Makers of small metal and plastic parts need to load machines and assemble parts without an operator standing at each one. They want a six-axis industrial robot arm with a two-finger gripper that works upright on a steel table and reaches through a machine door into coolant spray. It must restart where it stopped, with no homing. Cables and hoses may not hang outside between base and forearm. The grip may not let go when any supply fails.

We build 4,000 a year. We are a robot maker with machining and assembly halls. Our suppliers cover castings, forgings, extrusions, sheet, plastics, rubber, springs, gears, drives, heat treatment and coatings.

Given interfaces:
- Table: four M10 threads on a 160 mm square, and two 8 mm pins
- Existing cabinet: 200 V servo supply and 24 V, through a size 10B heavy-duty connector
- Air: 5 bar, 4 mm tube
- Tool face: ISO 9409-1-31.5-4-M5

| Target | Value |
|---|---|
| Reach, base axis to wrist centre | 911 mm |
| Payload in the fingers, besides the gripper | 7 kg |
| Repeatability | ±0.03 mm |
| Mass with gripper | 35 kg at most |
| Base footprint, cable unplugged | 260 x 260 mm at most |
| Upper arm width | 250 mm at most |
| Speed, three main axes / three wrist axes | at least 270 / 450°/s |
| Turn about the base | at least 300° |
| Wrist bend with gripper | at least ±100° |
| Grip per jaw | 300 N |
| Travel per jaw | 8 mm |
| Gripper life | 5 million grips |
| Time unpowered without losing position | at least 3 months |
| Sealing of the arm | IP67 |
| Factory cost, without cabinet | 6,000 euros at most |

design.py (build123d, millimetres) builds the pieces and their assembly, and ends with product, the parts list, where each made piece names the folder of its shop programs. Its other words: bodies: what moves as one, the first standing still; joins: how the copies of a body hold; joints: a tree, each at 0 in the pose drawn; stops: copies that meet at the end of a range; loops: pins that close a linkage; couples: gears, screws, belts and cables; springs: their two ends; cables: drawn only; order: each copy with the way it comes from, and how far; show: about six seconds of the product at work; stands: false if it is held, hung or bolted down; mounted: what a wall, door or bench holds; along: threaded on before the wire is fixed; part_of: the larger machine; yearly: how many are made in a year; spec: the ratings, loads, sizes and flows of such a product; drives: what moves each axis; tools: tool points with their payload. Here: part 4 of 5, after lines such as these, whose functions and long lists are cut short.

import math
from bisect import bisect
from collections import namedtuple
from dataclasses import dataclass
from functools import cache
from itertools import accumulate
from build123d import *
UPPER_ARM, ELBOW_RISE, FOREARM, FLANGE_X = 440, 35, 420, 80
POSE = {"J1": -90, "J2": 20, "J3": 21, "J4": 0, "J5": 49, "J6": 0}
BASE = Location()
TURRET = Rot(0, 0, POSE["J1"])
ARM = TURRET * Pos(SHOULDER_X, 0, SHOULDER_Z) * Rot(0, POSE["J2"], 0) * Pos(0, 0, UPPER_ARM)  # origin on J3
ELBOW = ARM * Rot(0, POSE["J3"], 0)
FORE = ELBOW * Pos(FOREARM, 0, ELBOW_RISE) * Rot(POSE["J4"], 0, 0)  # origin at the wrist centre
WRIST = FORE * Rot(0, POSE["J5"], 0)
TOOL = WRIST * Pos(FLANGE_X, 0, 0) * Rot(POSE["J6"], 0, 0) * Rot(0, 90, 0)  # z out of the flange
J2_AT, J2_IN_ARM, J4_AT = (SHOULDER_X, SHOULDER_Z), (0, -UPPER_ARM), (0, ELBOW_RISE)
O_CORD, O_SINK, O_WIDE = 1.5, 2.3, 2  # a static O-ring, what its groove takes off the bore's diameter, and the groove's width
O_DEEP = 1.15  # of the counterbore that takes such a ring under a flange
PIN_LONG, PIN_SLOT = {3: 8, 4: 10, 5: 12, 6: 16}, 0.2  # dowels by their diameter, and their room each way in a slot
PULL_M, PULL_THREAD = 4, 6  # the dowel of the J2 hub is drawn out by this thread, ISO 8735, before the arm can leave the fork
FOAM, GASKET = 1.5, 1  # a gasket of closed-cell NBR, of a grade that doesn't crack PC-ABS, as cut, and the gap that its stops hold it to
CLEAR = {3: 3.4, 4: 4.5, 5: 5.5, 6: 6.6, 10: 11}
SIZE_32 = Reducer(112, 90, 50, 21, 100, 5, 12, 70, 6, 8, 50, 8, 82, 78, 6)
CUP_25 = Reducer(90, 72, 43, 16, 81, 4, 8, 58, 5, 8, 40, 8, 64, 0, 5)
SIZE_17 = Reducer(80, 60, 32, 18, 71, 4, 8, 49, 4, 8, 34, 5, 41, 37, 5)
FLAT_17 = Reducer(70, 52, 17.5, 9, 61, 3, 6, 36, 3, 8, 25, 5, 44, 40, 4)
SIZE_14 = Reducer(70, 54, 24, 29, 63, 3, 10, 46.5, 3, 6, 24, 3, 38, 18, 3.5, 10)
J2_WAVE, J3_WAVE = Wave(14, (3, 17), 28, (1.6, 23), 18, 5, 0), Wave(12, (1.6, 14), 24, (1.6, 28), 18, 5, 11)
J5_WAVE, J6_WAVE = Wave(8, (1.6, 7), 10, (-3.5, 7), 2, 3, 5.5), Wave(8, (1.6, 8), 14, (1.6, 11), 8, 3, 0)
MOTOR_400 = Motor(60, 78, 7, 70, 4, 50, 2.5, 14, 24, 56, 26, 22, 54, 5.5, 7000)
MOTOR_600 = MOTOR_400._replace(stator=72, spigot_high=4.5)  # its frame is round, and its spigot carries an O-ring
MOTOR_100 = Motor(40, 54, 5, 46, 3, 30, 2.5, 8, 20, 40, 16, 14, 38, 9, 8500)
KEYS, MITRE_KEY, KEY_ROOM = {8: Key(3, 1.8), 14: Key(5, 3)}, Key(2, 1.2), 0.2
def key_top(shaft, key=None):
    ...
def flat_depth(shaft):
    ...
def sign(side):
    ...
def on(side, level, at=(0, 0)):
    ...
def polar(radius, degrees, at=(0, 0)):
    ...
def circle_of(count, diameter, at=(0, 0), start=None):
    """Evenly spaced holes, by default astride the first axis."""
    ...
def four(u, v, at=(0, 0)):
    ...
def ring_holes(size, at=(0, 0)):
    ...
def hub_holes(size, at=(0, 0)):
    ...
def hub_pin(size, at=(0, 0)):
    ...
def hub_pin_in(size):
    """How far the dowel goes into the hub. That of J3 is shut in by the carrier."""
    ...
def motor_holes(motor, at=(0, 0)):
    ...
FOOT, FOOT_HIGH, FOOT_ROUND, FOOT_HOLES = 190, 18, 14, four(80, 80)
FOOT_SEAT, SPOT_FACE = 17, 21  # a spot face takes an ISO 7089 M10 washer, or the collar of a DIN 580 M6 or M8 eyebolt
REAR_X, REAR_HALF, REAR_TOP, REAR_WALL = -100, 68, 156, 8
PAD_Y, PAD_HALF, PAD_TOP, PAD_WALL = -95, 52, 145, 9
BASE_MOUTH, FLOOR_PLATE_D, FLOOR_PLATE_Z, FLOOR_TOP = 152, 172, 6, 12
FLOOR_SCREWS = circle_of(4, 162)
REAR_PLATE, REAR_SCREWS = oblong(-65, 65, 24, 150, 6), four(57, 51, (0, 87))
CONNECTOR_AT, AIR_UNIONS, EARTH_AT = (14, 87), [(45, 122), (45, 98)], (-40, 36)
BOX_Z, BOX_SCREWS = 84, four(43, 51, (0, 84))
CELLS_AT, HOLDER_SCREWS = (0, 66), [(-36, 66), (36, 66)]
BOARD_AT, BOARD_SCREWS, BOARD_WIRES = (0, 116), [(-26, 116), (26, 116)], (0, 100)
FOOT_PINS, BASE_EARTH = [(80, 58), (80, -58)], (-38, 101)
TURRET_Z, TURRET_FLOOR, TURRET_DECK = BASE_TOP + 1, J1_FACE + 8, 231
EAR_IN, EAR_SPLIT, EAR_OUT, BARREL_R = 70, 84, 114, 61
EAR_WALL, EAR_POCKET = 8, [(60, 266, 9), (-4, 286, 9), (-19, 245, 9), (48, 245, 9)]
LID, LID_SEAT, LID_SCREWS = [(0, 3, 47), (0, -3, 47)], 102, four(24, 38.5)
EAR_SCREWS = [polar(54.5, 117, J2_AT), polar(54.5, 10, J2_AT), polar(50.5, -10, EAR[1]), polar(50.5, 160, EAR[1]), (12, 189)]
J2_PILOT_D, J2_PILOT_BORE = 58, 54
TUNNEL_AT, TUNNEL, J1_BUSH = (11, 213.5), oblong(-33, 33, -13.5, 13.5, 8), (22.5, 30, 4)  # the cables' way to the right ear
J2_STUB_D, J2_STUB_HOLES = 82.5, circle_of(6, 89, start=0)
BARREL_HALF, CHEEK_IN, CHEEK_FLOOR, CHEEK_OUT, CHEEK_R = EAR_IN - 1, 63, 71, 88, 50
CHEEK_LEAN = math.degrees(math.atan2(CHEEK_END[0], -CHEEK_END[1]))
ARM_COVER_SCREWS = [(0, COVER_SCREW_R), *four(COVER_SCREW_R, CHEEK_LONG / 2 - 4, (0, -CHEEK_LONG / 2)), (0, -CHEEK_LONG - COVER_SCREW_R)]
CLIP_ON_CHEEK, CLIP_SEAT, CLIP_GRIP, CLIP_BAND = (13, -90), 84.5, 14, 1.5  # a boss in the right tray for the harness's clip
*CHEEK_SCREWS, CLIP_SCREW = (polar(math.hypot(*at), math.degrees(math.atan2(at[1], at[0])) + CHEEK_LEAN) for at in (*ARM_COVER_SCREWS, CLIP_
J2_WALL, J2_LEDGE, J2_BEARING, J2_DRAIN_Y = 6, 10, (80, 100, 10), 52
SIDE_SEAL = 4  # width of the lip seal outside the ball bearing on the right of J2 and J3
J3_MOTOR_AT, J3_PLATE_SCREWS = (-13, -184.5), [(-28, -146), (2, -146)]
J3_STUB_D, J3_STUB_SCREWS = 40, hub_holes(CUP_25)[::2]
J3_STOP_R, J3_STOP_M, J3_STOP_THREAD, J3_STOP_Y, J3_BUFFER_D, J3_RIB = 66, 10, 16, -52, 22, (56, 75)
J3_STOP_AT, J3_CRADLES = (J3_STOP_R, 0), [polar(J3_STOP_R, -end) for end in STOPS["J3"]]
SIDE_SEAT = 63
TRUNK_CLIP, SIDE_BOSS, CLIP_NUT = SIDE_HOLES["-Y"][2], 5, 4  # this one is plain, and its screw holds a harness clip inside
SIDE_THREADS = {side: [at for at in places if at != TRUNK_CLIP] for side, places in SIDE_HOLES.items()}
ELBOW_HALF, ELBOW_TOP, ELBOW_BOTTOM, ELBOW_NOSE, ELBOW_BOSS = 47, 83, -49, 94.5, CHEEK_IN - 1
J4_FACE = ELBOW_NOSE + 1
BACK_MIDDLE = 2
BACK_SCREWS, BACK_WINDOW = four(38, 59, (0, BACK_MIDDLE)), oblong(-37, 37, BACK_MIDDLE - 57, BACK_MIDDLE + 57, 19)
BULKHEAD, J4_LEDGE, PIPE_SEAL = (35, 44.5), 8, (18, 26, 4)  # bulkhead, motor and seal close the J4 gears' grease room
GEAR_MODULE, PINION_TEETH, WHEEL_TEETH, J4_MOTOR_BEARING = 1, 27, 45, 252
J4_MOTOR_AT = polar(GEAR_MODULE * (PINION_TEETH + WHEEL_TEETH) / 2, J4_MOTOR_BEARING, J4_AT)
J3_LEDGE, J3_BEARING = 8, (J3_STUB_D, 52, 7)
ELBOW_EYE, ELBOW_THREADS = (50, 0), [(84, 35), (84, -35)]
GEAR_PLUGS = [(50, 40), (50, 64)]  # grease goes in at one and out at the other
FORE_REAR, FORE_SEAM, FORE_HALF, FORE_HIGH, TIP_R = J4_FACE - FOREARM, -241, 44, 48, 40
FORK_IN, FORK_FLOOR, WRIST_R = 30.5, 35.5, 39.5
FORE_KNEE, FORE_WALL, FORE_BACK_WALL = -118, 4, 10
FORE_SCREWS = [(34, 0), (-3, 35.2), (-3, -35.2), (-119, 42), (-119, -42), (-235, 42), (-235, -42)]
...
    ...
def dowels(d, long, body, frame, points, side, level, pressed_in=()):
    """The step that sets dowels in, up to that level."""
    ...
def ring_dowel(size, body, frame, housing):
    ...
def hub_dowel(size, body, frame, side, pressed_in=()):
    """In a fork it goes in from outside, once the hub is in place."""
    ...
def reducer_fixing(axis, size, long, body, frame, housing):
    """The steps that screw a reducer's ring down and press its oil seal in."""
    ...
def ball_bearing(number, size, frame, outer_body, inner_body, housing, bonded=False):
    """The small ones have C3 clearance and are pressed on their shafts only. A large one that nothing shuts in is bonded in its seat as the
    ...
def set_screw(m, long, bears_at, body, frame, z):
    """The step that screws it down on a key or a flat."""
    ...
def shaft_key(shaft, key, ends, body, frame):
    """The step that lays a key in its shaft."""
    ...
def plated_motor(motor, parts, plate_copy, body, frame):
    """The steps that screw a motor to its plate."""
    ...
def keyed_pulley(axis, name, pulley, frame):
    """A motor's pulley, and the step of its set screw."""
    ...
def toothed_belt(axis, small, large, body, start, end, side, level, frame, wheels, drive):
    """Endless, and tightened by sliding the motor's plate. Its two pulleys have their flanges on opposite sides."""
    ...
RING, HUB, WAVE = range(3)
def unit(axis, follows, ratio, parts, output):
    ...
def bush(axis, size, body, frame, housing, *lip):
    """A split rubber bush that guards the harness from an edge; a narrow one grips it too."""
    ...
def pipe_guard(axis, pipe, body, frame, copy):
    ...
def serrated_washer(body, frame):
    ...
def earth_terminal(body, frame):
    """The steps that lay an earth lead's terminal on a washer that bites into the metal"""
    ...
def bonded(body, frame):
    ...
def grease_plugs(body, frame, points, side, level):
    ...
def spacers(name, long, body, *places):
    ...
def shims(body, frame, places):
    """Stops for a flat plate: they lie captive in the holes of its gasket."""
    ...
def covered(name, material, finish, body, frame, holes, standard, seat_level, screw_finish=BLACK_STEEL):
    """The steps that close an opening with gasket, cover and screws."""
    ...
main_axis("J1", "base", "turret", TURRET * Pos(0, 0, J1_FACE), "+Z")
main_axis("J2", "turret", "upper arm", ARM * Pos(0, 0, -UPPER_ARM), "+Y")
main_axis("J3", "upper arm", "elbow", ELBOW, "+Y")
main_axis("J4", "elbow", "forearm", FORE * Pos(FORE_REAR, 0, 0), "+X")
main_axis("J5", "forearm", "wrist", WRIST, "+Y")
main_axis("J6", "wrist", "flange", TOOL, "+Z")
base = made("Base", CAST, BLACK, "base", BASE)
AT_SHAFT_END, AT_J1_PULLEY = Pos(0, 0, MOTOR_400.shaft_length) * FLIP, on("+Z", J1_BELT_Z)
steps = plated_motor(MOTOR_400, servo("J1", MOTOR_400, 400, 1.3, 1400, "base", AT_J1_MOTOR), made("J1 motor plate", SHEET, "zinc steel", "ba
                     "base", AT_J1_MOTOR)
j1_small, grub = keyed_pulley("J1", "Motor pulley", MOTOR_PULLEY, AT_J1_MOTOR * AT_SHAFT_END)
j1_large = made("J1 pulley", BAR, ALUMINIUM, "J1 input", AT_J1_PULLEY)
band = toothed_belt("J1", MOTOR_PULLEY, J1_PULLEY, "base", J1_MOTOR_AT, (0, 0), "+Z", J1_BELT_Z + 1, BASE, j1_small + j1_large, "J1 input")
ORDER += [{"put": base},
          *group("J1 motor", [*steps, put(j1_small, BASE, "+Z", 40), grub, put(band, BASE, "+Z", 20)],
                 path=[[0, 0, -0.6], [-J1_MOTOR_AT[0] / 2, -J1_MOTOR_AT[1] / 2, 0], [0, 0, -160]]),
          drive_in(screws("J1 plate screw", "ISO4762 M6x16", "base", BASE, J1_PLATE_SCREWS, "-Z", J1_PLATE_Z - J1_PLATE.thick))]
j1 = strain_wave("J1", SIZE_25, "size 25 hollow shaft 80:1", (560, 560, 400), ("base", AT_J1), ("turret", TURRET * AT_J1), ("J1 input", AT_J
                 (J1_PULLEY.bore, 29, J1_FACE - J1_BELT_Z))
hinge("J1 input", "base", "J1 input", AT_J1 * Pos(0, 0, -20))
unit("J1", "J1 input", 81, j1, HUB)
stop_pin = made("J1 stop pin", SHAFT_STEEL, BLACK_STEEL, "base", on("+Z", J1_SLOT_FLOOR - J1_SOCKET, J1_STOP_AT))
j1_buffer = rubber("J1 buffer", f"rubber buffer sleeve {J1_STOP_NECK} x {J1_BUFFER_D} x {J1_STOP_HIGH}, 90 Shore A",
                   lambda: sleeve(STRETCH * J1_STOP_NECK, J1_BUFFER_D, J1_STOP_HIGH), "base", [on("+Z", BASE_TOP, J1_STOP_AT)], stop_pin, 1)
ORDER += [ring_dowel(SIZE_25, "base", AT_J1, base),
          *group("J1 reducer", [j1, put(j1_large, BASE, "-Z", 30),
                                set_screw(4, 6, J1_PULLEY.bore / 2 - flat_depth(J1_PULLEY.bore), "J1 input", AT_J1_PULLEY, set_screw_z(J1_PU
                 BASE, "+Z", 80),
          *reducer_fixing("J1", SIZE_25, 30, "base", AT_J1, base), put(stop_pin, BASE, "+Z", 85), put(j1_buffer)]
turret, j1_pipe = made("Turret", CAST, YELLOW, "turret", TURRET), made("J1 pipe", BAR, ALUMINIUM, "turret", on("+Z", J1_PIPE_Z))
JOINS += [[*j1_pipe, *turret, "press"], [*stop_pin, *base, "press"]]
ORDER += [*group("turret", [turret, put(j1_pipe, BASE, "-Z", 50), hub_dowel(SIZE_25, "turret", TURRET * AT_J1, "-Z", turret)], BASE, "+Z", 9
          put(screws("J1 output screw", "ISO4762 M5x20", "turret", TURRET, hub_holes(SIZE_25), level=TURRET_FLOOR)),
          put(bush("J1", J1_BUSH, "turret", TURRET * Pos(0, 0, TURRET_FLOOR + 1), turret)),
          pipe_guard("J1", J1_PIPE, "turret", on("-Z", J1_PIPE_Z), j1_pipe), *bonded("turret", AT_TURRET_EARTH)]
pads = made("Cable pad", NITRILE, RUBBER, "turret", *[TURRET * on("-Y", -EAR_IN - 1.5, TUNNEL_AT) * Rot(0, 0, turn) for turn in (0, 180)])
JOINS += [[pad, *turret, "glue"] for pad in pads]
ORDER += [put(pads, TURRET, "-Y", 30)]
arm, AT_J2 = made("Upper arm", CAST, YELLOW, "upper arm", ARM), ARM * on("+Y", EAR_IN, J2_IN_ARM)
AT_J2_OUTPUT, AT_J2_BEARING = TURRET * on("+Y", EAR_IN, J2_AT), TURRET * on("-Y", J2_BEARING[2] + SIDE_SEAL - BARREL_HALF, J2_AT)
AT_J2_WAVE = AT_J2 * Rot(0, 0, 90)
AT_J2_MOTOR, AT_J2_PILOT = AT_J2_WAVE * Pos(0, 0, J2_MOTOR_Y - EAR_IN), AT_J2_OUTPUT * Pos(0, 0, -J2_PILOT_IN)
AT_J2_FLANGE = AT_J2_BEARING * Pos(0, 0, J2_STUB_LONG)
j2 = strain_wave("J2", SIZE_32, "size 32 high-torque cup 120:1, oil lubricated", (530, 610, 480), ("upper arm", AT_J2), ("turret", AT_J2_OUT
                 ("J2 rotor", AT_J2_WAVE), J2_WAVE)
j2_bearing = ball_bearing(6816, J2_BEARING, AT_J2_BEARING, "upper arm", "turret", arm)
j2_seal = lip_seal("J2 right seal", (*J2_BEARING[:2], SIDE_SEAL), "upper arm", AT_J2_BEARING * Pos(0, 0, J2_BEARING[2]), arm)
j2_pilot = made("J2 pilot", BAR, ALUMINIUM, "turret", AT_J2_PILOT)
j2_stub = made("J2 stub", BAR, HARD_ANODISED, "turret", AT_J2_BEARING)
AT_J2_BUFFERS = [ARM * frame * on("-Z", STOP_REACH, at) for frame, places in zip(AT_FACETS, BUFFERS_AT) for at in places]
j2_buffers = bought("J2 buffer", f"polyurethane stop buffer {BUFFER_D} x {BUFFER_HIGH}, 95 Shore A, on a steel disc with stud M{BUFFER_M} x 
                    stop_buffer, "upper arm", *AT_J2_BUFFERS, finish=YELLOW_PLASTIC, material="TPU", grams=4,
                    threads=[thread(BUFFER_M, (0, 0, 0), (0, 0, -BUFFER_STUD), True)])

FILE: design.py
j2_motor_seal = bought("J2 motor seal", f"ORING {MOTOR_600.spigot}x{O_CORD}", lambda: o_ring(MOTOR_600.spigot, MOTOR_600.spigot + 2 * O_CORD, O_CORD),
                       "upper arm", AT_J2_MOTOR * Pos(0, 0, O_DEEP / 2))
J2_DOWEL_D, J2_DOWEL_LONG = SIZE_32.hub_m, PIN_LONG[SIZE_32.hub_m]
j2_dowel = bought(f"Pull dowel {J2_DOWEL_D}x{J2_DOWEL_LONG}", f"dowel pin with internal thread M{PULL_M}, ISO 8735 {J2_DOWEL_D}x{J2_DOWEL_LONG}, hardened",
                  lambda: pull_dowel(J2_DOWEL_D, J2_DOWEL_LONG), "turret", AT_J2_OUTPUT * on("+Z", -hub_pin_in(SIZE_32), *hub_pin(SIZE_32)), finish=STEEL,
                  material="bearing steel 100Cr6", grams=3, threads=[thread(PULL_M, (0, 0, J2_DOWEL_LONG), (0, 0, J2_DOWEL_LONG - PULL_THREAD))])
JOINS += [[*j2_pilot, *turret, "press"], [*j2_dowel, *turret, "press"]]
ORDER += [*group("upper arm", [arm, ring_dowel(SIZE_32, "upper arm", AT_J2, arm), put(j2, ARM, "+Y"), *reducer_fixing("J2", SIZE_32, 30, "upper arm", AT_J2, arm),
                               put(j2_bearing, ARM, "-Y", 25), put(j2_seal, ARM, "-Y", 25),
                               drive_in(screws("Oil drain plug", "ISO4026 M5x5", "upper arm", ARM, [(0, J2_DRAIN_Y)], "-Z", -UPPER_ARM - BARREL_R)),
                               *[put([copy], at, "+Z", 15) for copy, at in zip(j2_buffers, AT_J2_BUFFERS)]], ARM, "+Z", 150),
          *group("J2 pilot", [j2_pilot, put(static_seal("J2 pilot seal", 47, SIZE_32.pilot, "turret", AT_J2_PILOT, SPIGOT_O_RING), ARM, "-Y", 10)], ARM, "+Y"),
          put(j2_dowel, AT_J2_OUTPUT),
          put(screws("J2 output screw", "ISO4762 M6x16", "turret", AT_J2_OUTPUT, hub_holes(SIZE_32), level=EAR_WALL), ARM, "+Y"),
          *group("J2 motor", [servo("J2", MOTOR_600, 600, 2.5, 1700, "upper arm", AT_J2_MOTOR), put(j2_motor_seal, ARM, "+Y", 30)], ARM, "-Y", 150),
          put(screws("J2 motor screw", "ISO4762 M4x14", "upper arm", AT_J2_MOTOR, motor_holes(MOTOR_600), "-Z", -MOTOR_600.flange), ARM, "-Y", 140),
          put(screws("J2 wave screw", "ISO4762 M5x16", "J2 rotor", AT_J2_WAVE, level=J2_WAVE.boss[1] - SIZE_32.length), ARM, "+Y", 95),
          *group("J2 stub", [j2_stub, put(static_seal("J2 stub seal", 80, J2_STUB_D, "turret", AT_J2_BEARING, J2_O_RING), ARM, "+Y", 30),
                             put(bush("J2", J2_BUSH, "turret", AT_J2_BEARING * FLIP, j2_stub, 2), ARM, "+Y", 35)], ARM, "-Y"),
          drive_in(screws("J2 stub screw", "ISO4762 M3x8", "turret", AT_J2_FLANGE, [J2_NOTCH_HOLE])),
          put(made("J2 pipe", BAR, HARD_ANODISED, "turret", TURRET * on("-Y", J2_PIPE_Y, J2_AT)), ARM, "-Y", 115),
          drive_in(screws("J2 pipe screw", "ISO4762 M3x10", "turret", AT_J2_FLANGE, J2_PIPE_HOLES, level=J2_PIPE_FLANGE))]
unit("J2", "J2 rotor", 120, j2, RING)

# J4: motor under the roll axis, its flange on liquid gasket; spur gears; hollow reducer in the nose, which is open at the back and shares their grease
elbow = made("Elbow housing", CAST, YELLOW, "elbow", ELBOW)
AT_J4, AT_J4_OUTPUT = ELBOW * on("+X", J4_FACE, J4_AT), FORE * on("+X", FORE_REAR)
AT_GEAR = ELBOW * on("+X", GEAR_X, J4_AT) * Rot(0, 0, J4_MOTOR_BEARING + 180 / WHEEL_TEETH)
AT_J4_MOTOR = ELBOW * on("+X", BULKHEAD[0], J4_MOTOR_AT) * Rot(0, 0, -90)
AT_J4_ROTOR = ELBOW * on("+X", BULKHEAD[0], J4_MOTOR_AT) * Rot(0, 0, J4_MOTOR_BEARING - 180)
AT_PINION = AT_J4_ROTOR * Pos(0, 0, GEAR_X + GEAR_WIDE - BULKHEAD[0]) * FLIP
j4_motor, pinion = servo("J4", MOTOR_100, 100, 0.32, 560, "elbow", AT_J4_MOTOR, AT_J4_ROTOR), made("J4 pinion", SHAFT_STEEL, STEEL, "J4 rotor", AT_PINION)
j4 = strain_wave("J4", SIZE_17, "size 17 hollow shaft 50:1", (290, 270, 140), ("elbow", AT_J4), ("forearm", AT_J4_OUTPUT),
                 ("J4 input", AT_GEAR * Pos(0, 0, J4_FACE - GEAR_X)), (*J4_TUBE, J4_FACE - GEAR_X))
gear = made("J4 gear", SHAFT_STEEL, STEEL, "J4 input", AT_GEAR)
hinge("J4 input", "elbow", "J4 input", AT_J4 * Pos(0, 0, -20))
unit("J4", "J4 input", 51, j4, HUB)
COUPLES.append({"follows": "J4 rotor", "drive": "J4 input", "ratio": -WHEEL_TEETH / PINION_TEETH, "between": pinion + gear})
AT_J3_STOP = ELBOW * on("-Y", J3_STOP_Y, J3_STOP_AT)
stop_bolt = screws("J3 stop bolt", f"ISO4762 M{J3_STOP_M}x{J3_STOP_THREAD}", "elbow", AT_J3_STOP)  # class 8.8, which bends before it breaks
STOP_HEAD_D, STOP_HEAD_HIGH = HEADS["ISO4762"][J3_STOP_M][:2]
j3_buffer = rubber("J3 buffer", f"polyurethane buffer sleeve {STOP_HEAD_D} x {J3_BUFFER_D} x {STOP_HEAD_HIGH}, 95 Shore A",
                   lambda: sleeve(STRETCH * STOP_HEAD_D, J3_BUFFER_D, STOP_HEAD_HIGH), "elbow", [AT_J3_STOP], stop_bolt, 2, material="TPU")
elbow_steps = [elbow, put(lip_seal("J4 pipe seal", PIPE_SEAL, "elbow", ELBOW * on("-X", BULKHEAD[1] - 0.5, J4_AT), elbow), ELBOW, "+X"),
               *group("J4 motor", [j4_motor, put(pinion, ELBOW, "+X", 30), set_screw(3, 4, key_top(MOTOR_100.shaft), "J4 rotor", AT_PINION, 11)],
                      ELBOW, "-X", 130),
               put(screws("J4 motor screw", "ISO4762 M3x12", "elbow", AT_J4_MOTOR, motor_holes(MOTOR_100), "-Z", -MOTOR_100.flange), ELBOW, "-X", 110),
               ring_dowel(SIZE_17, "elbow", AT_J4, elbow),
               *group("J4 reducer", [j4, put(gear, ELBOW, "-X", 30), set_screw(4, 6, J4_TUBE[0] / 2 - flat_depth(J4_TUBE[0]), "J4 input", AT_GEAR, 11.5)],
                      ELBOW, "+X", 75),
               *reducer_fixing("J4", SIZE_17, 25, "elbow", AT_J4, elbow), grease_plugs("elbow", ELBOW, GEAR_PLUGS, "-Y", -ELBOW_HALF),
               drive_in(stop_bolt), put(j3_buffer, ELBOW, "-Y", 15)]


def cartridge(number, bearing, seal, long, body, turning, frame, carrier, shaft):
    """The outer bearing is pressed on the bare shaft, which then slides into carrier and seal; the inner one follows, with the shaft's end on the anvil."""
    inner, outer = (ball_bearing(number, bearing, frame * Pos(0, 0, z), body, turning, carrier) for z in (0, long - bearing[2]))
    lip = lip_seal(f"Shaft seal {seal[0]}", seal, body, frame * Pos(0, 0, bearing[2] + 0.5), carrier)
    JOINS.extend([[inner[1], *shaft, "press"], [outer[1], *shaft, "press"]])
    return [carrier, put(lip, frame, "-Z", 15), *group(f"{shaft[0]} with its outer bearing", [shaft, put(outer, frame, "-Z", 45)], frame, "+Z", 50),
            put(inner, frame, "-Z", 30)]


# J3: motor across the web, belt under the left cover, reducer in the elbow's left boss, hollow stub on the right
AT_J3, AT_J3_OUTPUT, AT_J3_BEARING = ELBOW * on("+Y", CHEEK_IN), ARM * on("+Y", CHEEK_IN), ARM * on("-Y", J3_BEARING[2] + SIDE_SEAL - ELBOW_BOSS)
j3 = strain_wave("J3", CUP_25, "size 25 high-torque cup 80:1", (380, 480, 170), ("elbow", AT_J3), ("upper arm", AT_J3_OUTPUT), ("J3 input", AT_J3_OUTPUT),
                 J3_WAVE)
j3_seal = lip_seal("J3 right seal", (*J3_BEARING[:2], SIDE_SEAL), "elbow", AT_J3_BEARING * Pos(0, 0, J3_BEARING[2]), elbow)
ORDER += group("elbow", [*elbow_steps, ring_dowel(CUP_25, "elbow", AT_J3, elbow), put(j3, ARM, "+Y"), *reducer_fixing("J3", CUP_25, 22, "elbow", AT_J3, elbow),
                         put(ball_bearing(6808, J3_BEARING, AT_J3_BEARING, "elbow", "upper arm", elbow), ARM, "-Y", 25), put(j3_seal, ARM, "-Y", 25)],
               ARM, "+Z", 140)
AT_J3_CARRIER, AT_J3_PLATE, AT_J3_PULLEY = ARM * on("+Y", J3_CARRIER_Y), ARM * on("+Y", CHEEK_FLOOR, J3_MOTOR_AT), ARM * on("+Y", J3_BELT_Y)
j3_carrier = made("J3 carrier", BAR, ALUMINIUM, "upper arm", AT_J3_CARRIER)
j3_shaft = made("J3 shaft", SHAFT_STEEL, STEEL, "J3 input", ARM * on("+Y", J3_SHAFT_Y))
j3_input = cartridge(6901, J3_INPUT_BEARING, J3_INPUT_SEAL, J3_CARRIER_END - J3_CARRIER_Y, "upper arm", "J3 input", AT_J3_CARRIER, j3_carrier, j3_shaft)
clip = bought("E-clip 9", "DIN6799 9", lambda: e_clip(9, 18.5, 1.1), "J3 input", AT_J3_CARRIER * Pos(0, 0, -1.1))
JOINS.append([*clip, *j3_shaft, "snap"])
AT_J3_MOTOR = AT_J3_PLATE * Rot(0, 0, -90)
steps = plated_motor(MOTOR_400, servo("J3", MOTOR_400, 400, 1.3, 1400, "upper arm", AT_J3_MOTOR),
                     made("J3 motor plate", SHEET, "zinc steel", "upper arm", AT_J3_PLATE), "upper arm", AT_J3_MOTOR)
j3_small, grub = keyed_pulley("J3", "Motor pulley", MOTOR_PULLEY, AT_J3_MOTOR * AT_SHAFT_END)
j3_large, j3_stub = made("J3 pulley", BAR, ALUMINIUM, "J3 input", AT_J3_PULLEY), made("J3 stub", BAR, HARD_ANODISED, "upper arm", AT_J3_BEARING)
band = toothed_belt("J3", MOTOR_PULLEY, J3_PULLEY, "upper arm", J3_MOTOR_AT, (0, 0), "+Y", J3_BELT_Y + 1, ARM, j3_small + j3_large, "J3 input")
end_washer = bought("J3 end washer", "hardened shaft end washer 5.5 x 20 x 3", lambda: sleeve(CLEAR[J3_WAVE.m], 20, 3), "J3 input",
                    ARM * on("+Y", J3_PULLEY_END), finish=BLACK_STEEL, material="steel C45", grams=7)
AT_CLIP = ARM * on("-Y", -CLIP_SEAT, CLIP_SCREW) * Rot(0, 0, CHEEK_LEAN)
AT_TRUNK_CLIP = ARM * on("+Y", SIDE_BOSS - SIDE_SEAT, TRUNK_CLIP) * Rot(0, 0, 180)
CLIP_SIZES, CLIP_STEEL = (CLIP_GRIP, CLIP_BAND, 10, 4, CLIP_ON_CHEEK[0]), {"finish": "zinc steel", "material": "steel DC01"}
harness_clip = bought("Harness clip", f"P-clip {CLIP_GRIP} mm, rubber lined", lambda: p_clip(*CLIP_SIZES), "upper arm", AT_CLIP, grams=6, **CLIP_STEEL)
trunk_clip = bought("Trunk clip", f"P-clip {CLIP_GRIP} mm, rubber lined, with M4 clinch nut", lambda: p_clip(*CLIP_SIZES, CLIP_NUT), "upper arm", AT_TRUNK_CLIP,
                    grams=7, threads=[thread(4, (0, 0, 2 * CLIP_BAND), (0, 0, 2 * CLIP_BAND + CLIP_NUT))], **CLIP_STEEL)
ORDER += [{"put": trunk_clip, "path": [way(ARM, "+Y") * 14, where(ARM, 20, 0, 60) - ARM.position, way(ARM, "-Y") * 70]},
          put(bought("Trunk clip screw", "sealing screw M4x16, button head with an O-ring under it", lambda: screw("ISO7380 M4x16"), "upper arm",
                     ARM * on("-Y", -SIDE_SEAT, TRUNK_CLIP), finish=YELLOW, material=STAINLESS, grams=2, threads=[thread(4, (0, 0, 0), (0, 0, -16), True)]),
              ARM, "-Y", 30)]
hinge("J3 input", "upper arm", "J3 input", AT_J3_OUTPUT)
unit("J3", "J3 input", 81, j3, RING)
ORDER += [hub_dowel(CUP_25, "upper arm", AT_J3_OUTPUT, "+Z"),
          *group("J3 input", [*j3_input, put(clip, ARM, "-X", 40), shaft_key(J3_PULLEY.bore, KEYS[J3_PULLEY.bore], J3_KEY, "J3 input", ARM * on("+Y", 0))],
                 ARM, "+Y", 70),
          drive_in(screws("J3 output screw", "ISO4762 M5x20", "upper arm", ARM, hub_holes(CUP_25), "+Y", J3_CARRIER_END)),
          *group("J3 motor", [*steps, put(j3_small, ARM, "+Y", 40), grub], ARM, "+Y", 140),
          drive_in(screws("J3 plate screw", "ISO4762 M5x12", "upper arm", ARM, J3_PLATE_SCREWS, "+Y", CHEEK_FLOOR + J3_PLATE.thick)),
          put(band, ARM, "+Y", 30), put(j3_large, ARM, "+Y", 30), put(end_washer, ARM, "+Y", 15),
          drive_in(screws("J3 wave screw", "ISO4762 M5x70", "J3 input", ARM, side="+Y", level=J3_PULLEY_END + 3)),
          *group("J3 stub", [j3_stub, put(static_seal("J3 stub seal", 37, J3_STUB_D, "upper arm", AT_J3_BEARING, J3_O_RING), ARM, "+Y", 25)], ARM, "-Y"),
          drive_in(screws("J3 stub screw", "ISO4762 M4x10", "upper arm", ARM, J3_STUB_SCREWS, "-Y", -CHEEK_FLOOR - 3)),
          put(bush("J3", (22, 30, 10), "upper arm", ARM * on("-Y", -CHEEK_FLOOR - 3), j3_stub), ARM, "-Y", 30),
          put(harness_clip, ARM, "-Y", 30), drive_in(screws("Harness clip screw", "ISO4762 M4x10", "upper arm", AT_CLIP, level=2 * CLIP_BAND))]
forearm, j4_pipe = made("Forearm", CAST, YELLOW, "forearm", FORE), made("J4 pipe", BAR, HARD_ANODISED, "forearm", ELBOW * on("+X", J4_PIPE_X, J4_AT))
JOINS.append([*j4_pipe, *forearm, "press"])
driver_plugs = rubber("Driver hole plug", f"rubber sealing plug {DRIVER_D} x 4", lambda: stud(DRIVER_D + 0.9, 4), "forearm",
                      [FORE * on("+X", DRIVER_PLUG_X[abs(z) > abs(y)], (y, z)) for y, z in hub_holes(SIZE_17)], forearm, 0.3, YELLOW_PLASTIC)
ORDER += [*group("forearm", [forearm, put(j4_pipe, FORE, "-X", 20), hub_dowel(SIZE_17, "forearm", AT_J4_OUTPUT, "-Z", forearm)], FORE, "+X", 90),
          put(screws("J4 output screw", "ISO4762 M4x20", "forearm", FORE, hub_holes(SIZE_17), "+X", FORE_REAR + FORE_BACK_WALL), FORE, "+X", 380),
          put(driver_plugs, FORE, "+X", 110), pipe_guard("J4", J4_PIPE, "forearm", ELBOW * on("-X", J4_PIPE_X, J4_AT), j4_pipe),
          {"put": bush("J4", FORE_BUSH, "forearm", FORE * on("+X", FORE_REAR + FORE_BACK_WALL), forearm), "path": [way(FORE, "+X") * 15, way(FORE, "+Y") * 90]}]

# J6: mitre gears in the wrist turn a short shaft and the reducer that forms the black ring
wrist, AT_J6, AT_J6_SHAFT = made("Wrist housing", CAST, YELLOW, "wrist", WRIST), WRIST * on("+X", J6_FACE), WRIST * on("+X", 0) * Rot(0, 0, 180)
AT_CROSS = WRIST * on("-Y", 0) * Rot(0, 0, 180 / BEVEL_TEETH)
AT_J6_OUTPUT, AT_FLANGE = TOOL * Pos(0, 0, J6_FACE - FLANGE_X), TOOL * Pos(0, 0, -FLANGE_LONG)


def mitre_gear(body, frame):
    """The gear, and the steps that key it to its shaft."""
    copy = bought("Mitre gear", "mitre bevel gear module 1, 18 teeth, bore 8 with keyway, induction hardened", bevel_gear, body, frame, finish=STEEL,
                  material="steel C45", grams=15, threads=[thread(3, (BEVEL_HUB, 0, BEVEL_SCREW_Z), (4, 0, BEVEL_SCREW_Z))])
    return copy, [shaft_key(8, MITRE_KEY, MITRE_KEY_AT, body, frame), put(copy, frame, "-Z", 30), set_screw(3, 3, key_top(8, MITRE_KEY), body, frame, BEVEL_SCREW_Z)]


(driven_mitre, driven_steps), (driving_mitre, driving_steps) = mitre_gear("J6 input", AT_J6_SHAFT), mitre_gear("J6 cross shaft", AT_CROSS)
j6 = strain_wave("J6", SIZE_14, "size 14 high-torque cup 50:1", (260, 110, 40), ("wrist", AT_J6), ("flange", AT_J6_OUTPUT),
                 ("J6 input", AT_J6_SHAFT * Pos(0, 0, J6_FACE)), J6_WAVE)
j6_shaft = made("J6 shaft", SHAFT_STEEL, STEEL, "J6 input", AT_J6_SHAFT * Pos(0, 0, BEVEL_NOSE))
flange = made("Tool flange", "steel C45", BLACK_STEEL, "flange", AT_FLANGE)
inner, outer = (ball_bearing(6900, J6_BEARING, AT_J6_SHAFT * Pos(0, 0, x), "wrist", "J6 input", wrist) for x in (BEVEL_BACK, J6_BACK - J6_BEARING[2]))
seal_cover = made("Seal cover", BAR, BLACK_ANODISED, "wrist", WRIST * on("+X", SEAL_COVER_X))
j6_seal = lip_seal("J6 oil seal", (ISO_SPIGOT, 52, SIZE_14.seal), "wrist", WRIST * on("+X", SEAL_COVER_X + 1.5), seal_cover)
JOINS += [[inner[1], *j6_shaft, "press"], [outer[1], *j6_shaft, "press"]]
hinge("J6 input", "wrist", "J6 input", WRIST * on("+X", 30))
hinge("J6 cross shaft", "wrist", "J6 cross shaft", WRIST * on("-Y", -30))
unit("J6", "J6 input", -50, j6, HUB)
COUPLES.append({"follows": "J6 cross shaft", "drive": "J6 input", "ratio": -1, "between": driving_mitre + driven_mitre})
wrist_steps = [wrist, *group("J6 shaft", [j6_shaft, put(inner, WRIST, "-X", 30), put(outer, WRIST, "+X", 30), *driven_steps], WRIST, "+X", 55),
               ring_dowel(SIZE_14, "wrist", AT_J6, wrist), put(j6, WRIST, "+X", 30),
               put(screws("J6 wave screw", "ISO4762 M3x10", "J6 input", AT_J6_SHAFT, level=J6_BACK + J6_WAVE.boss[1]), WRIST, "+X", 35),
               *group("flange", [flange, hub_dowel(SIZE_14, "flange", AT_J6_OUTPUT, "-Z", flange)], WRIST, "+X", 30),
               drive_in(screws("J6 output screw", "ISO4762 M3x10", "flange", AT_FLANGE, hub_holes(SIZE_14), level=6)),
               *group("seal cover", [seal_cover, put(j6_seal, WRIST, "-X", 15)], WRIST, "+X", 25),
               drive_in(screws("J6 ring screw", "ISO4762 M3x30", "wrist", WRIST, ring_holes(SIZE_14), "+X", SEAL_COVER_X + SEAL_COVER_THICK)),
               *[grease_plugs("wrist", WRIST, [(x, 0)], "+Z", z) for x, z in PLUGS]]

# J5: reducer in the barrel's left side, seal and ball bearing on the J6 carrier at its right; both belts lie under the long covers
AT_J5, AT_J5_OUTPUT, LEFT, RIGHT = WRIST * on("+Y", FORK_IN), FORE * on("+Y", FORK_IN), FORE * on("+Y", 0), WRIST * on("-Y", 0)
j5 = strain_wave("J5", FLAT_17, "size 17 short cup 80:1", (130, 100, 30), ("wrist", AT_J5), ("forearm", AT_J5_OUTPUT), ("J5 input", AT_J5_OUTPUT), J5_WAVE)
ORDER += group("wrist", [*wrist_steps, ring_dowel(FLAT_17, "wrist", AT_J5, wrist), put(j5, WRIST, "+Y", 30),
                         *reducer_fixing("J5", FLAT_17, 16, "wrist", AT_J5, wrist)], FORE, "+X", 110)
hinge("J5 input", "forearm", "J5 input", AT_J5_OUTPUT)
unit("J5", "J5 input", 81, j5, RING)


def input_cartridge(axis, finish, body, turning, out, shaft_at):
    """A wrist carrier with its pulley shaft: the carrier, the shaft, and the steps that put them together."""
    frame = out * Pos(0, 0, CARRIER_Y)
    carrier, shaft = made(f"{axis} carrier", BAR, finish, body, frame), made(f"{axis} pulley shaft", SHAFT_STEEL, STEEL, turning, shaft_at)
    return carrier, shaft, cartridge(6800, WRIST_INPUT_BEARING, WRIST_INPUT_SEAL, CARRIER_LONG, body, turning, frame, carrier, shaft)


def wrist_motor(axis, side, motor_x, socket_turn, shaft, turning):
    """The steps that fit a motor across the forearm. Its pulley goes on together with the belt, with the set screw between the strands."""
    at_plate = FORE * on(side, sign(side) * POST_Y, (motor_x, 0))
    at_motor = AT_WRIST_MOTORS[axis] = at_plate * Rot(0, 0, socket_turn)
    steps = plated_motor(MOTOR_100, servo(axis, MOTOR_100, 100, 0.32, 560, "forearm", at_motor, at_plate),
                         made("Wrist motor plate", SHEET, "zinc steel", "forearm", at_plate), "forearm", at_motor)
    small, grub = keyed_pulley(axis, "Wrist motor pulley", WRIST_PULLEY, at_plate * Pos(0, 0, WRIST_BELT_Y - POST_Y))
    band = toothed_belt(axis, WRIST_PULLEY, WRIST_PULLEY, "forearm", (motor_x, 0), (0, 0), side, sign(side) * (WRIST_BELT_Y + 0.4), FORE, small + shaft, turning)
    return [*group(f"{axis} motor", steps, at_plate, "+Z", 100),
            drive_in(screws("Wrist plate screw, thread lock", "ISO4762 M4x10", "forearm", at_plate, four(POST_SPAN, POST_Z), level=WRIST_PLATE.thick)),
            *group(f"{axis} belt", [small, put(band, at_plate, "-Z", 15)], at_plate, "+Z", 20), grub]


_, j5_shaft, steps = input_cartridge("J5", ALUMINIUM, "forearm", "J5 input", LEFT, LEFT * Pos(0, 0, J5_SHAFT_Y))
clip = bought("E-clip 8", "DIN6799 8", lambda: e_clip(8, 16, 1), "J5 input", LEFT * Pos(0, 0, CARRIER_Y - 1))
ORDER += [hub_dowel(FLAT_17, "forearm", AT_J5_OUTPUT, "+Z"), *group("J5 input", [*steps, put(clip, LEFT, "-X", 30)], LEFT, "+Z", 55),
          drive_in(screws("J5 output screw", "ISO4762 M3x12", "forearm", LEFT, hub_holes(FLAT_17), level=CARRIER_Y + CARRIER_SEAT)),
          drive_in(screws("J5 wave screw", "ISO4762 M3x35", "J5 input", LEFT, level=J5_BOLT_Y)),
          *wrist_motor("J5", "+Y", J5_MOTOR_X, 0, j5_shaft, "J5 input")]
# The J6 belt passes J5, so that bending the wrist turns J6 by a 50th as much, and the controller takes it back. The belt's couple leaves this out
_, cross_shaft, steps = input_cartridge("J6", HARD_ANODISED, "wrist", "J6 cross shaft", RIGHT, AT_CROSS * Pos(0, 0, BEVEL_NOSE))
carrier_seal = static_seal("J6 carrier seal", 37, J5_BEARING[0], "wrist", RIGHT, CARRIER_Y + CARRIER_O_RING)
JOINS.append([*clip, *j5_shaft, "snap"])
ORDER += [put(lip_seal("J5 right seal", J5_SIDE_SEAL, "forearm", RIGHT * Pos(0, 0, J5_BEARING_Y - J5_SIDE_SEAL[2]), forearm), RIGHT, "+Z", 25),
          put(ball_bearing(6808, J5_BEARING, RIGHT * Pos(0, 0, J5_BEARING_Y), "forearm", "wrist", forearm, bonded=True), RIGHT, "+Z", 25),
          *group("J6 input", [*steps, put(carrier_seal, RIGHT, "-Z", 25), *driving_steps], RIGHT, "+Z", 55),  # its shoulder lies on liquid gasket
          drive_in(screws("J6 carrier screw", "ISO4762 M3x20", "wrist", RIGHT, CARRIER_SCREWS, level=CARRIER_Y + CARRIER_SEAT)),
          *wrist_motor("J6", "-Y", J6_MOTOR_X, 90, cross_shaft, "J6 cross shaft")]

# Connector plate, backup battery and board in the base
AT_REAR, REAR_FACE = on("+X", REAR_X - GASKET - CONNECTOR_PLATE.thick), REAR_X - GASKET - CONNECTOR_PLATE.thick
AT_HOLDER, AT_BOARD = on("-Y", PAD_Y, CELLS_AT), on("-Y", PAD_Y - SPACER, BOARD_AT)
connector = bought("Robot connector",
                   "heavy duty connector, size 10B bulkhead housing with two levers, gasket and cable grip, keyed; frame with earth contact, "
                   "a double module of 20 poles 500 V 16 A and a module of 36 poles 32 V 4 A",
                   robot_connector, "base", on("-X", REAR_FACE, CONNECTOR_AT), finish="#55585a paint", material="aluminium A380", grams=190)
BRASS, PLATE_BACK = dict(finish="brass", material="brass C360"), REAR_X - GASKET

unions = bought("Air union", "push-in bulkhead union M9x0.75 for 4 mm tube, with seal", lambda: air_fitting(11, 14, UNION_M, 12), "base",
                *[on("-X", REAR_FACE, at) for at in AIR_UNIONS], grams=9, **BRASS,
                threads=[thread(UNION_M, (0, 0, 0), (0, 0, -12), True, 0.75)])
union_nuts = bought("Air union nut", "lock nut M9x0.75", lambda: hex_nut(UNION_M, 11, 3), "base", *[on("+X", PLATE_BACK, at) for at in AIR_UNIONS], grams=1,
                    **BRASS, threads=[thread(UNION_M, (0, 0, 0), (0, 0, 3), pitch=0.75)])
AT_EARTH_STUD, AT_BASE_EARTH = on("+X", PLATE_BACK, EARTH_AT), on("-Y", PAD_Y, BASE_EARTH)
earth = [serrated_washer("base", on("-X", REAR_FACE, EARTH_AT)),
         drive_in(screws("Earth screw", "ISO4017 M4x12", "base", BASE, [EARTH_AT], "-X", REAR_FACE - 0.8, "zinc steel")),
         *earth_terminal("base", AT_EARTH_STUD),
         put(bought("Earth nut", "ISO4032 M4", lambda: hex_nut(4, 7, 3.2), "base", AT_EARTH_STUD * Pos(0, 0, 1.6), finish="zinc steel"), BASE, "+X", 15)]
holder = bought("Cell holder", "battery holder for 4 C cells, 6 V, with contact springs and leads", cell_holder, "base", AT_HOLDER, finish=BLACK_PLASTIC,
                material="PP", grams=45, threads=[thread(4, (0, 0, 26), (0, 0, 16))])
cap = bought("Cell holder cap", "cap with contact bridges for the 4 C cell holder", cell_cap, "base", AT_HOLDER, finish=BLACK_PLASTIC, material="PP", grams=12)
cells = bought("Backup cell", "alkaline cell LR14 size C 1.5 V", cell, "base", *[AT_HOLDER * Pos(*at, CELL_FLOOR) for at in CELL_PLACES],
               finish="#b87333 paint", grams=67)
ORDER += [put(made("Connector gasket", "foam NBR", RUBBER, "base", on("+X", REAR_X - FOAM)), BASE, "-X", 30),
          put(shims("base", on("+X", PLATE_BACK), REAR_SCREWS), BASE, "-X", 10),
          *group("connector plate", [made("Connector plate", LIGHT_SHEET, BLACK, "base", AT_REAR), put(connector, BASE, "-X", 30),
                                     drive_in(screws("Connector screw", "ISO7380 M4x8", "base", BASE, CONNECTOR_SCREWS, "-X", REAR_FACE - 3)),
                                     put(unions, BASE, "-X", 20), put(union_nuts, BASE, "+X", 15), *earth], BASE, "-X", 40),
          drive_in(screws("Connector plate screw", "ISO4762 M4x12", "base", BASE, REAR_SCREWS, "-X", REAR_FACE)),
          *bonded("base", AT_BASE_EARTH),
          put(holder, BASE, "-Y", 45), drive_in(screws("Holder screw", "ISO4762 M3x10", "base", BASE, HOLDER_SCREWS, "-Y", PAD_Y - 3)), put(cells, BASE, "-Y"),
          put(cap, BASE, "-Y", 15), drive_in(screws("Cell cap screw", "ISO4762 M4x16", "base", AT_HOLDER, level=CAP_TOP)),
          put(spacers("Board spacer", SPACER, "base", *[on("-Y", PAD_Y, at) for at in BOARD_SCREWS]), BASE, "-Y", 20),
          put(made("Backup board", "FR4", "green", "base", AT_BOARD), BASE, "-Y", 30),
          drive_in(screws("Board screw", "ISO4762 M3x16", "base", BASE, BOARD_SCREWS, "-Y", PAD_Y - SPACER - BOARD.thick)),
          *covered("Battery", "PC-ABS", BLACK_PLASTIC, "base", AT_BATTERY_COVER, [(x, z - BOX_Z) for x, z in BOX_SCREWS], "ISO4762 M4x12", COVER_SEAT),
          put(made("Bottom plate", LIGHT_SHEET, BLACK, "base", on("-Z", FLOOR_PLATE_Z)), BASE, "-Z", 20),
          drive_in(screws("Bottom plate screw", "ISO7380 M4x8", "base", BASE, FLOOR_SCREWS, "-Z", FLOOR_PLATE_Z - BOTTOM_PLATE.thick))]

# Port plate, with the tool socket and the valves under it
AT_PORT_SEAT, AT_PORTS, PORT_TOP = FORE * Pos(0, 0, PORT_SEAT), FORE * Pos(0, 0, PORT_SEAT + GASKET), PORT_SEAT + GASKET + PORTS.thick
socket = bought("Tool socket", "round panel socket M16, 12 poles 24 V, with seal and cap", tool_socket, "forearm", FORE * Pos(*SOCKET_AT, PORT_TOP),
                finish="chrome", material="brass C360", grams=35, threads=[thread(16, (0, 0, 0), (0, 0, -8), True, 1)])
nut = bought("Socket nut", "lock nut M16x1", lambda: hex_nut(16, 19, 3), "forearm", AT_PORTS * Pos(*SOCKET_AT, -3), finish="chrome", material="brass C360",
             grams=3, threads=[thread(16, (0, 0, 0), (0, 0, 3), pitch=1)])
valves = bought("Valve block", "solenoid valve block with face seal, three 5/2 valves 24 V 0.4 W that stay set without current, 7 bar, ports M5, "
                "and a pressure switch on the supply, set at 4 bar",
                valve_block, "forearm", AT_PORTS,
                finish="#d8d8d0 plastic", grams=90, threads=[thread(m, (*at, 0), (*at, -7)) for m, places in ((3, VALVE_SCREWS), (5, AIR_PORTS))
                                                             for at in places])
GRIP_PORTS = AIR_PORTS[1:4:2]  # the first two of the row at -y
elbows = bought("Air elbow", "swivel push-in elbow M5 for 4 mm tube, long thread", air_elbow, "forearm", *[FORE * Pos(*at, PORT_TOP) for at in GRIP_PORTS],
                grams=4, **BRASS, threads=[thread(5, (0, 0, 0), (0, 0, -8), True)])
ORDER += [put(made("Port gasket", "foam NBR", RUBBER, "forearm", AT_PORT_SEAT), FORE, "+Z", 20), put(shims("forearm", AT_PORT_SEAT, PORT_SCREWS), FORE, "+Z", 10),
          *group("port plate", [made("Port plate", LIGHT_SHEET, YELLOW, "forearm", AT_PORTS), put(socket, FORE, "+Z", 25), put(nut, FORE, "-Z", 20),
                                put(valves, FORE, "-Z", 20),
                                drive_in(screws("Valve screw", "ISO7380 M3x8", "forearm", FORE, VALVE_SCREWS, level=PORT_TOP, finish=YELLOW)),
                                drive_in(screws("Air port plug", "ISO4026 M5x10", "forearm", FORE, [at for at in AIR_PORTS if at not in GRIP_PORTS],
                                                level=PORT_TOP + 2)), put(elbows, FORE, "+Z", 15)], FORE, "+Z", 40),
          drive_in(screws("Port plate screw", "ISO7380 M4x8", "forearm", FORE, PORT_SCREWS, level=PORT_TOP))]

# Covers. The lid, the cap and the bottom plate lie metal on metal, in liquid gasket that isn't drawn
AT_CAP = TURRET * on("+Y", EAR_OUT - CAP_LONG, J2_AT)
lid = made("Turret lid", LIGHT_SHEET, YELLOW, "turret", TURRET * Pos(0, 0, TURRET_DECK))
lid_screws = screws("Lid screw", "ISO7380 M3x6", "turret", TURRET, LID_SCREWS, level=TURRET_DECK + TURRET_LID.thick)
before_the_arm = next(k for k, step in enumerate(ORDER) if step.get("group") == "upper arm")
ORDER[before_the_arm:before_the_arm] = [put(lid, BASE, "+Z", 190), drive_in(lid_screws)]
vent = bought("J2 vent plug", f"screw-in vent M{VENT_M} with seal and oil-repellent ePTFE membrane, IP67", vent_plug, "turret",
              AT_CAP * Pos(*CAP_PLUG, CAP_LONG - 2), finish=STEEL, material=STAINLESS, grams=3, threads=[thread(VENT_M, (0, 0, 0), (0, 0, -7), True)])
ORDER += [*group("shoulder cap", [made("Shoulder cap", BAR, YELLOW, "turret", AT_CAP),
                                  put(static_seal("Cap seal", 51, J2_PILOT_BORE, "turret", AT_CAP, SPIGOT_O_RING), AT_CAP, "-Z", 10)], AT_CAP, "+Z", 20),
          drive_in(screws("Cap screw", "ISO7380 M4x8", "turret", AT_CAP, CAP_HOLES, level=CAP_LONG - 2)), put(vent, AT_CAP, "+Z", 15),
          *covered("Turret", "PC-ABS", YELLOW_PLASTIC, "turret", AT_TURRET_COVER, EAR_SCREWS, "ISO4762 M4x12", COVER_SEAT, YELLOW),
          *[step for at in AT_ARM_COVERS
            for step in covered("Arm", "PC-ABS", YELLOW_PLASTIC, "upper arm", at, ARM_COVER_SCREWS, "ISO4762 M4x12", COVER_SEAT, YELLOW)],
          *covered("Elbow", "PC-ABS", YELLOW_PLASTIC, "elbow", AT_ELBOW_COVER, [(y, z - BACK_MIDDLE) for y, z in BACK_SCREWS], "ISO4762 M4x12", COVER_SEAT,
                   YELLOW),
          *[step for at in AT_FOREARM_COVERS
            for step in covered("Forearm", "aluminium A380", YELLOW, "forearm", at, FORE_SCREWS, "ISO4017 M4x10", FORE_SEAT, YELLOW)],
          *[step for at in AT_LINK_COVERS
            for step in covered("Link", "aluminium A380", YELLOW, "forearm", at, LINK_HOLES, "ISO4017 M4x10", PLATE_THICK, YELLOW)],
          *[drive_in(screws("Plug screw", "ISO7380 M4x5", "upper arm", ARM, places, side, SIDE_SEAT * sign(side), YELLOW))
            for side, places in SIDE_THREADS.items()],
          drive_in(screws("Eyebolt hole plug", "ISO4026 M8x8", "elbow", ELBOW, [ELBOW_EYE], level=ELBOW_TOP - 0.4))]
HOSE_OFFSET, HOSE_GRIP = 9, 8
AT_HOSE_CLIP = AT_FOREARM_COVERS[1] * Pos(*PANEL_THREADS[1], PANEL_HIGH) * Rot(0, 0, -90)
ORDER += [put(bought("Hose clip", f"P-clip {HOSE_GRIP} mm", lambda: p_clip(HOSE_GRIP, 0.8, 10, 4, HOSE_OFFSET), "forearm", AT_HOSE_CLIP, finish=STEEL,
                     material=STAINLESS, grams=3), AT_HOSE_CLIP, "+Z", 15),
          drive_in(screws("Hose clip screw", "ISO7380 M4x6", "forearm", AT_HOSE_CLIP, level=1.6))]

# Gripper: double acting, with a check valve and a spring that keep the grip when the air fails
MIRRORED = [TOOL, TOOL * Rot(0, 0, 180)]
piston, wedge = made("Piston", BAR, ALUMINIUM, "piston", TOOL * Pos(0, 0, ROOF)), made("Wedge", "tool steel O1", STEEL, "piston", TOOL)
cylinder, floor = made("Gripper body", BAR, "#6d7a70 anodised aluminium", "flange", TOOL), made("Gripper floor", BAR, BLACK_ANODISED, "flange", TOOL)
spring = made("Closing spring", "spring steel", STEEL, "flange", TOOL * Pos(0, 0, SPRING_Z))
AT_GLAND = TOOL * Pos(0, 0, GLAND_Z)
gland = made("Gland", BAR, HARD_ANODISED, "flange", AT_GLAND)
jaws = [made("Jaw", SHAFT_STEEL, BLACK_STEEL, body, at)[0] for body, at in zip(("left jaw", "right jaw"), MIRRORED)]
pins = [bought("Jaw pin", "hardened dowel pin 5 m6 x 20, ISO 8734", lambda: dowel(5, 20), body, at * on("+X", -10, JAW_PIN), finish=STEEL,
               material="bearing steel 100Cr6", grams=3)[0] for body, at in zip(("left jaw", "right jaw"), MIRRORED)]
rails = made("Guide rail", BAR, BLACK_ANODISED, "flange", *MIRRORED)
flange_pin = bought("Flange pin", "ISO2338 5x10", lambda: dowel(5, 10), "flange", TOOL * Pos(*ISO_PIN, -5))
ring = bought("Piston seal", "ORING {}x{}".format(*PISTON_RING), lambda: o_ring(PISTON_GROOVE[0], CYLINDER, PISTON_RING[1]), "piston",
              TOOL * Pos(0, 0, ROOF + sum(PISTON_GROOVE[1:]) / 2))
gripper_lid = made("Gripper lid", BAR, BLACK_ANODISED, "flange", TOOL)
JOINS += [[pin, jaw, "press"] for pin, jaw in zip(pins, jaws)] + [[*flange_pin, *gripper_lid, "press"]]
AT_CLOSING_PORT, AT_OPENING_PORT, PORT_THREAD = TOOL * on("+X", 32, (0, ROOF)), TOOL * on("+Y", 40, (0, SIDE_PORT_Z)), [thread(5, (0, 0, 0), (0, 0, -5), True)]
gripper_steps = [cylinder,
                 put(bought("Gripper check valve", "pilot-operated check valve M5 with hand vent and push-in fittings for 4 mm tube", check_valve, "flange",
                            AT_CLOSING_PORT, finish="#8d968f paint", material="aluminium 6061-T6", grams=12, threads=PORT_THREAD), TOOL, "+X", 20),
                 put(bought("Pilot elbow", "swivel push-in elbow M5 for 4 mm tube", lambda: air_elbow(5), "flange",
                            TOOL * on("+X", 32, (0, SIDE_PORT_Z)) * Rot(0, 0, -90), grams=3, **BRASS, threads=PORT_THREAD), TOOL, "+X", 20),
                 put(bought("Exhaust throttle", "swivel exhaust throttle M5 with push-in fitting for 4 mm tube", exhaust_valve, "flange", AT_OPENING_PORT,
                            finish="#8d968f paint", material="aluminium 6061-T6", grams=14, threads=PORT_THREAD), TOOL, "+Y", 20),
                 put(spring, TOOL), *group("piston", [piston, put(ring, TOOL, "-Z", 15)], TOOL),
                 *group("gland", [gland, put(static_seal("Gland seal", 47, CYLINDER, "flange", AT_GLAND, 1), TOOL, "-Z", 10),
                                  put(lip_seal("Rod seal", ROD_SEAL, "flange", AT_GLAND, gland, "pneumatic rod seal", 0.9), TOOL, "-Z", 10)], TOOL, "+Z", 20),
                 *group("floor", [floor, dowels(4, RAIL_PIN_ENDS[1] - RAIL_PIN_ENDS[0], "flange", TOOL, RAIL_PINS, "+Z", RAIL_PIN_ENDS[1], floor),
                                  grease_plugs("flange", TOOL, [(0, WEDGE_PLUG_Z)], "+Y", 42)], TOOL, "+Z", 30),
                 drive_in(screws("Floor screw", "ISO4762 M4x14", "flange", TOOL, UNIT_SCREWS, level=UNIT_SEAT)),
                 *group("wedge and jaws", [wedge, put(jaws[:1], TOOL, "+Y", 30), put(jaws[1:], TOOL, "-Y", 30), put(pins, TOOL, "+X", 35),
                                           put(rails[:1], TOOL, "+X", 25), put(rails[1:], TOOL, "-X", 25)], TOOL, "+Z", 40),
                 put(screws("Wedge screw", "ISO4762 M4x25", "piston", TOOL, level=WEDGE_END - 5), TOOL),
                 put([bolt for at in MIRRORED for bolt in screws("Rail screw", "ISO4762 M4x16", "flange", at, [RAIL_SCREW], level=TIE_SEAT)], TOOL)]
ORDER += [*group("gripper lid", [gripper_lid, put(flange_pin, TOOL, "-Z", 15), dowels(4, 10, "flange", TOOL, LID_PINS, "+Z", LID_END + 4, gripper_lid)],
                 TOOL, "+Z", 20),
          drive_in(screws("Flange screw", "ISO4762 M5x12", "flange", TOOL, ISO_HOLES, level=5)),
          *group("gripper", gripper_steps, TOOL, "+Z", 30), drive_in(screws("Tie screw", "ISO4762 M5x80", "flange", TOOL, TIE_SCREWS, level=TIE_SEAT)),
          put(made("Sensor bracket", SHEET, "zinc steel", "flange", TOOL * on("-X", -34, (0, SENSOR_Z))), TOOL, "-X", 15),
          drive_in(screws("Sensor screw", "ISO7380 M3x8", "flange", TOOL, [(y, SENSOR_Z) for y in SENSOR_SCREWS], "-X", -34 - SENSOR_BRACKET.thick,
                          "zinc steel"))]
for body, at in zip(("left jaw", "right jaw"), MIRRORED):
    finger, pad = made("Finger", BAR, BLACK_ANODISED, body, at), made("Finger pad", NITRILE, RUBBER, body, at * on("-Y", FINGER_IN, (0, PAD_Z)))
    JOINS.append([*pad, *finger, "glue"])
    ORDER += [*group(f"finger of the {body}", [finger, put(pad, at, "-Y", 10)], TOOL, "+Z", 20),
              put(screws("Finger screw", "ISO4762 M4x12", body, at, FINGER_SCREWS, level=FINGER_SEAT), TOOL)]
    JOINTS.append({"name": body, "type": "slide", "on": "flange", "moves": body, "at": where(at, 0, 25, RIBS[1]), "axis": way(at, "-Y"),
                   "range": [0, JAW_STROKE]})
JOINTS.append({"name": "grip", "type": "slide", "on": "flange", "moves": "piston", "at": where(TOOL, 0, 0, 40), "axis": way(TOOL, "+Z"), "range": [0, STROKE]})
# The foot bolts go into the user's table and are drawn down to its face
FOOT_GRIP = FOOT_SEAT + 2
foot_washers = bought("Foot washer", "ISO7089 M10", lambda: sleeve(10.5, 20, FOOT_GRIP - FOOT_SEAT), "base", *[on("+Z", FOOT_SEAT, at) for at in FOOT_HOLES],
                      finish=BLACK_STEEL)  # hardened, 300 HV
foot_bolts = bought("Foot bolt", "socket head foot bolt M10, class 12.9, as long as the table needs", lambda: screw(f"ISO4762 M10x{FOOT_GRIP}"), "base",
                    *[on("+Z", FOOT_GRIP, at) for at in FOOT_HOLES], finish=BLACK_STEEL,
                    hosted=True, threads=[thread(10, (0, 0, 0), (0, 0, -FOOT_GRIP), True)])
ORDER += [{"put": [copy], "path": [[0, 0, FOOT_GRIP + 4], [x, y, 0]]} for part in (foot_washers, foot_bolts) for copy, (x, y) in zip(part, FOOT_HOLES)]


def copies(name):
    shape = SHAPES[name]()
    return [place * shape for body, place in PLACES[name]]

# ---------------------------------------------------------------- cables
# A way is a list of corners, (body, point), which a cable rounds with four diameters' radius where there is room.
FRAMES = {"base": BASE, "turret": TURRET, "upper arm": ARM, "elbow": ELBOW, "forearm": FORE, "wrist": WRIST, "flange": TOOL}
RIBBON_R, WRAP_R, WRAP_END = J2_PIPE_D / 2 + 2.6, J2_PIPE_D / 2 + 3.7, 193  # the cables on the J2 pipe, the corners of their way round it, and the last one


def along(body, *points):
    return [(body, where(FRAMES[body], *point)) for point in points]


def round_j2(body, radius, bearing, y):
    x, z = polar(radius, bearing, J2_AT if body == "turret" else J2_IN_ARM)
    return along(body, (x, y, z))


def plugged(body, frame, motor, lead=18):
    """The last corner and the end of a motor's cable."""
    x, y, z = motor_socket(motor)
    return [(body, where(frame, x - lead, y, z)), (body, where(frame, x, y, z))]


def beside(spine, offset):
    """The way of one cable in a round bundle."""
    points = [point for body, point in spine]
    ways, side, lane = [(b - a).normalized() for a, b in zip(points, points[1:])], Plane((0, 0, 0), z_dir=points[1] - points[0]).from_local_coords(offset), []
    for (body, point), before, after in zip(spine, ways[:1] + ways, ways + ways[-1:]):
        side -= before * (side.dot(before + after) / before.dot(before + after))
        lane.append((body, point + side))
        side -= after * side.dot(after)
    return lane


def cable(d, finish, corners, bend=None):
    points = [point for body, point in corners]
    legs = [b - a for a, b in zip(points, points[1:])]
    turns = [0, *(math.tan(math.radians(a.get_angle(b)) / 2) for a, b in zip(legs, legs[1:])), 0]
    through = [[corners[0][0], points[0], legs[0].normalized()]]
    for k, (body, point) in enumerate(corners[1:-1], 1):
        a, b = legs[k - 1].normalized(), legs[k].normalized()
        radius = min(bend or 4 * d, *((legs[j].length - 1) / (turns[j] + turns[j + 1]) for j in (k - 1, k)))
        middle = point + (b - a).normalized() * radius * (math.hypot(1, turns[k]) - 1)
        through += [[body, point - a * radius * turns[k], a], *[[body, middle, (a + b).normalized()]] * (turns[k] > 0.4),
                    [body, point + b * radius * turns[k], b]]
    return {"d": d, "finish": finish, "through": through + [[corners[-1][0], points[-1], legs[-1].normalized()]]}


INSERT_X, TUNNEL_Z, COVER_Y, OVER_J1 = REAR_FACE + 12, TUNNEL_AT[1], -101, 222
UP_J1 = along("base", (INSERT_X, 16, 68), (-36, 16, 68), (0, 0, 68)) + along("turret", (0, 0, OVER_J1), (0, -30, OVER_J1))
# J2 winds 72 mm of harness onto its pipe, or pays 69 out. A bow in the trunk, between the pipe and the clip, has 90 mm or more to give.
# There the lines lie in a greased PTFE sleeve, which isn't drawn
CLIP_X, CLIP_Y = TRUNK_CLIP[0] + CLIP_ON_CHEEK[0], SIDE_BOSS - SIDE_SEAT + CLIP_BAND + CLIP_GRIP / 2
SLACK = [(-20, 6, -366), (2, 44, -346), (24, 26, -300), (10, -28, -304), (CLIP_X, CLIP_Y, -284)]
UP_THE_ARM = (along("upper arm", *SLACK, (CLIP_X, CLIP_Y, -216), (-9.3, -93, -170), (0, -93, 0))
              + along("elbow", (0, -38.5, 0), (-14, -34, 58), (-31, 4, 48), (14, 0, ELBOW_RISE))
              + along("forearm", (-296, 0, 0), (-280, 0, -1)))
ROUND = [(0, 0), *circle_of(6, 2 * LANE, start=0), *circle_of(2, 17, start=90), (-8.5, 0)]  # lanes of the round bundles


def past_j2(lane):
    """Side by side through the tunnel and the stub, then in a quarter turn onto the J2 pipe, and round it to the back of the trunk."""
    across, bearing, y, bend = (lane - 3.5) * (LANE + 0.5), RIBBON_BEARING + (lane - 3.5) * 9, lane * (LANE + 0.2) - 36, 18 + lane
    turn = [polar(bend / math.cos(math.radians(15)), angle, (-bend, y - bend)) for angle in (15, 45, 75)]
    turn = [(r, bearing + math.degrees(run / RIBBON_R), level) for (run, level), r in zip(turn, (RIBBON_R, WRAP_R - 0.4, WRAP_R))]
    wrap = turn[-1][1] + POSE["J2"] - WRAP_END
    count = math.ceil(wrap / 30)
    return (along("turret", (8 + across, -62, TUNNEL_Z), (8 + across, COVER_Y + 2, TUNNEL_Z))
            + round_j2("turret", 66, (RIBBON_BEARING + bearing) / 2, COVER_Y) + round_j2("turret", RIBBON_R, bearing, COVER_Y)
            + [corner for place in turn for corner in round_j2("turret", *place)]
            + [corner for k in range(count)[::-1] for corner in round_j2("upper arm", WRAP_R, WRAP_END + wrap * k / count, y)]
            + along("upper arm", (-RIBBON_R, y, -398)))


def harness(lane, leave=0):
    """From the connector plate to the forearm, or to so many corners short of it."""
    upper = beside(UP_THE_ARM, ROUND[lane])
    return beside(UP_J1, ROUND[lane])[:-1] + past_j2(lane) + upper[: len(upper) - 1 - leave]


def air_line(lane, union, y):
    start = along("base", (INSERT_X, *union), (-72, *union), (-40, 30, 70))
    return cable(4, "#2060c0 plastic", start + harness(lane)[2:] + along("forearm", (-235, y, 35), (-207, y, 35)))
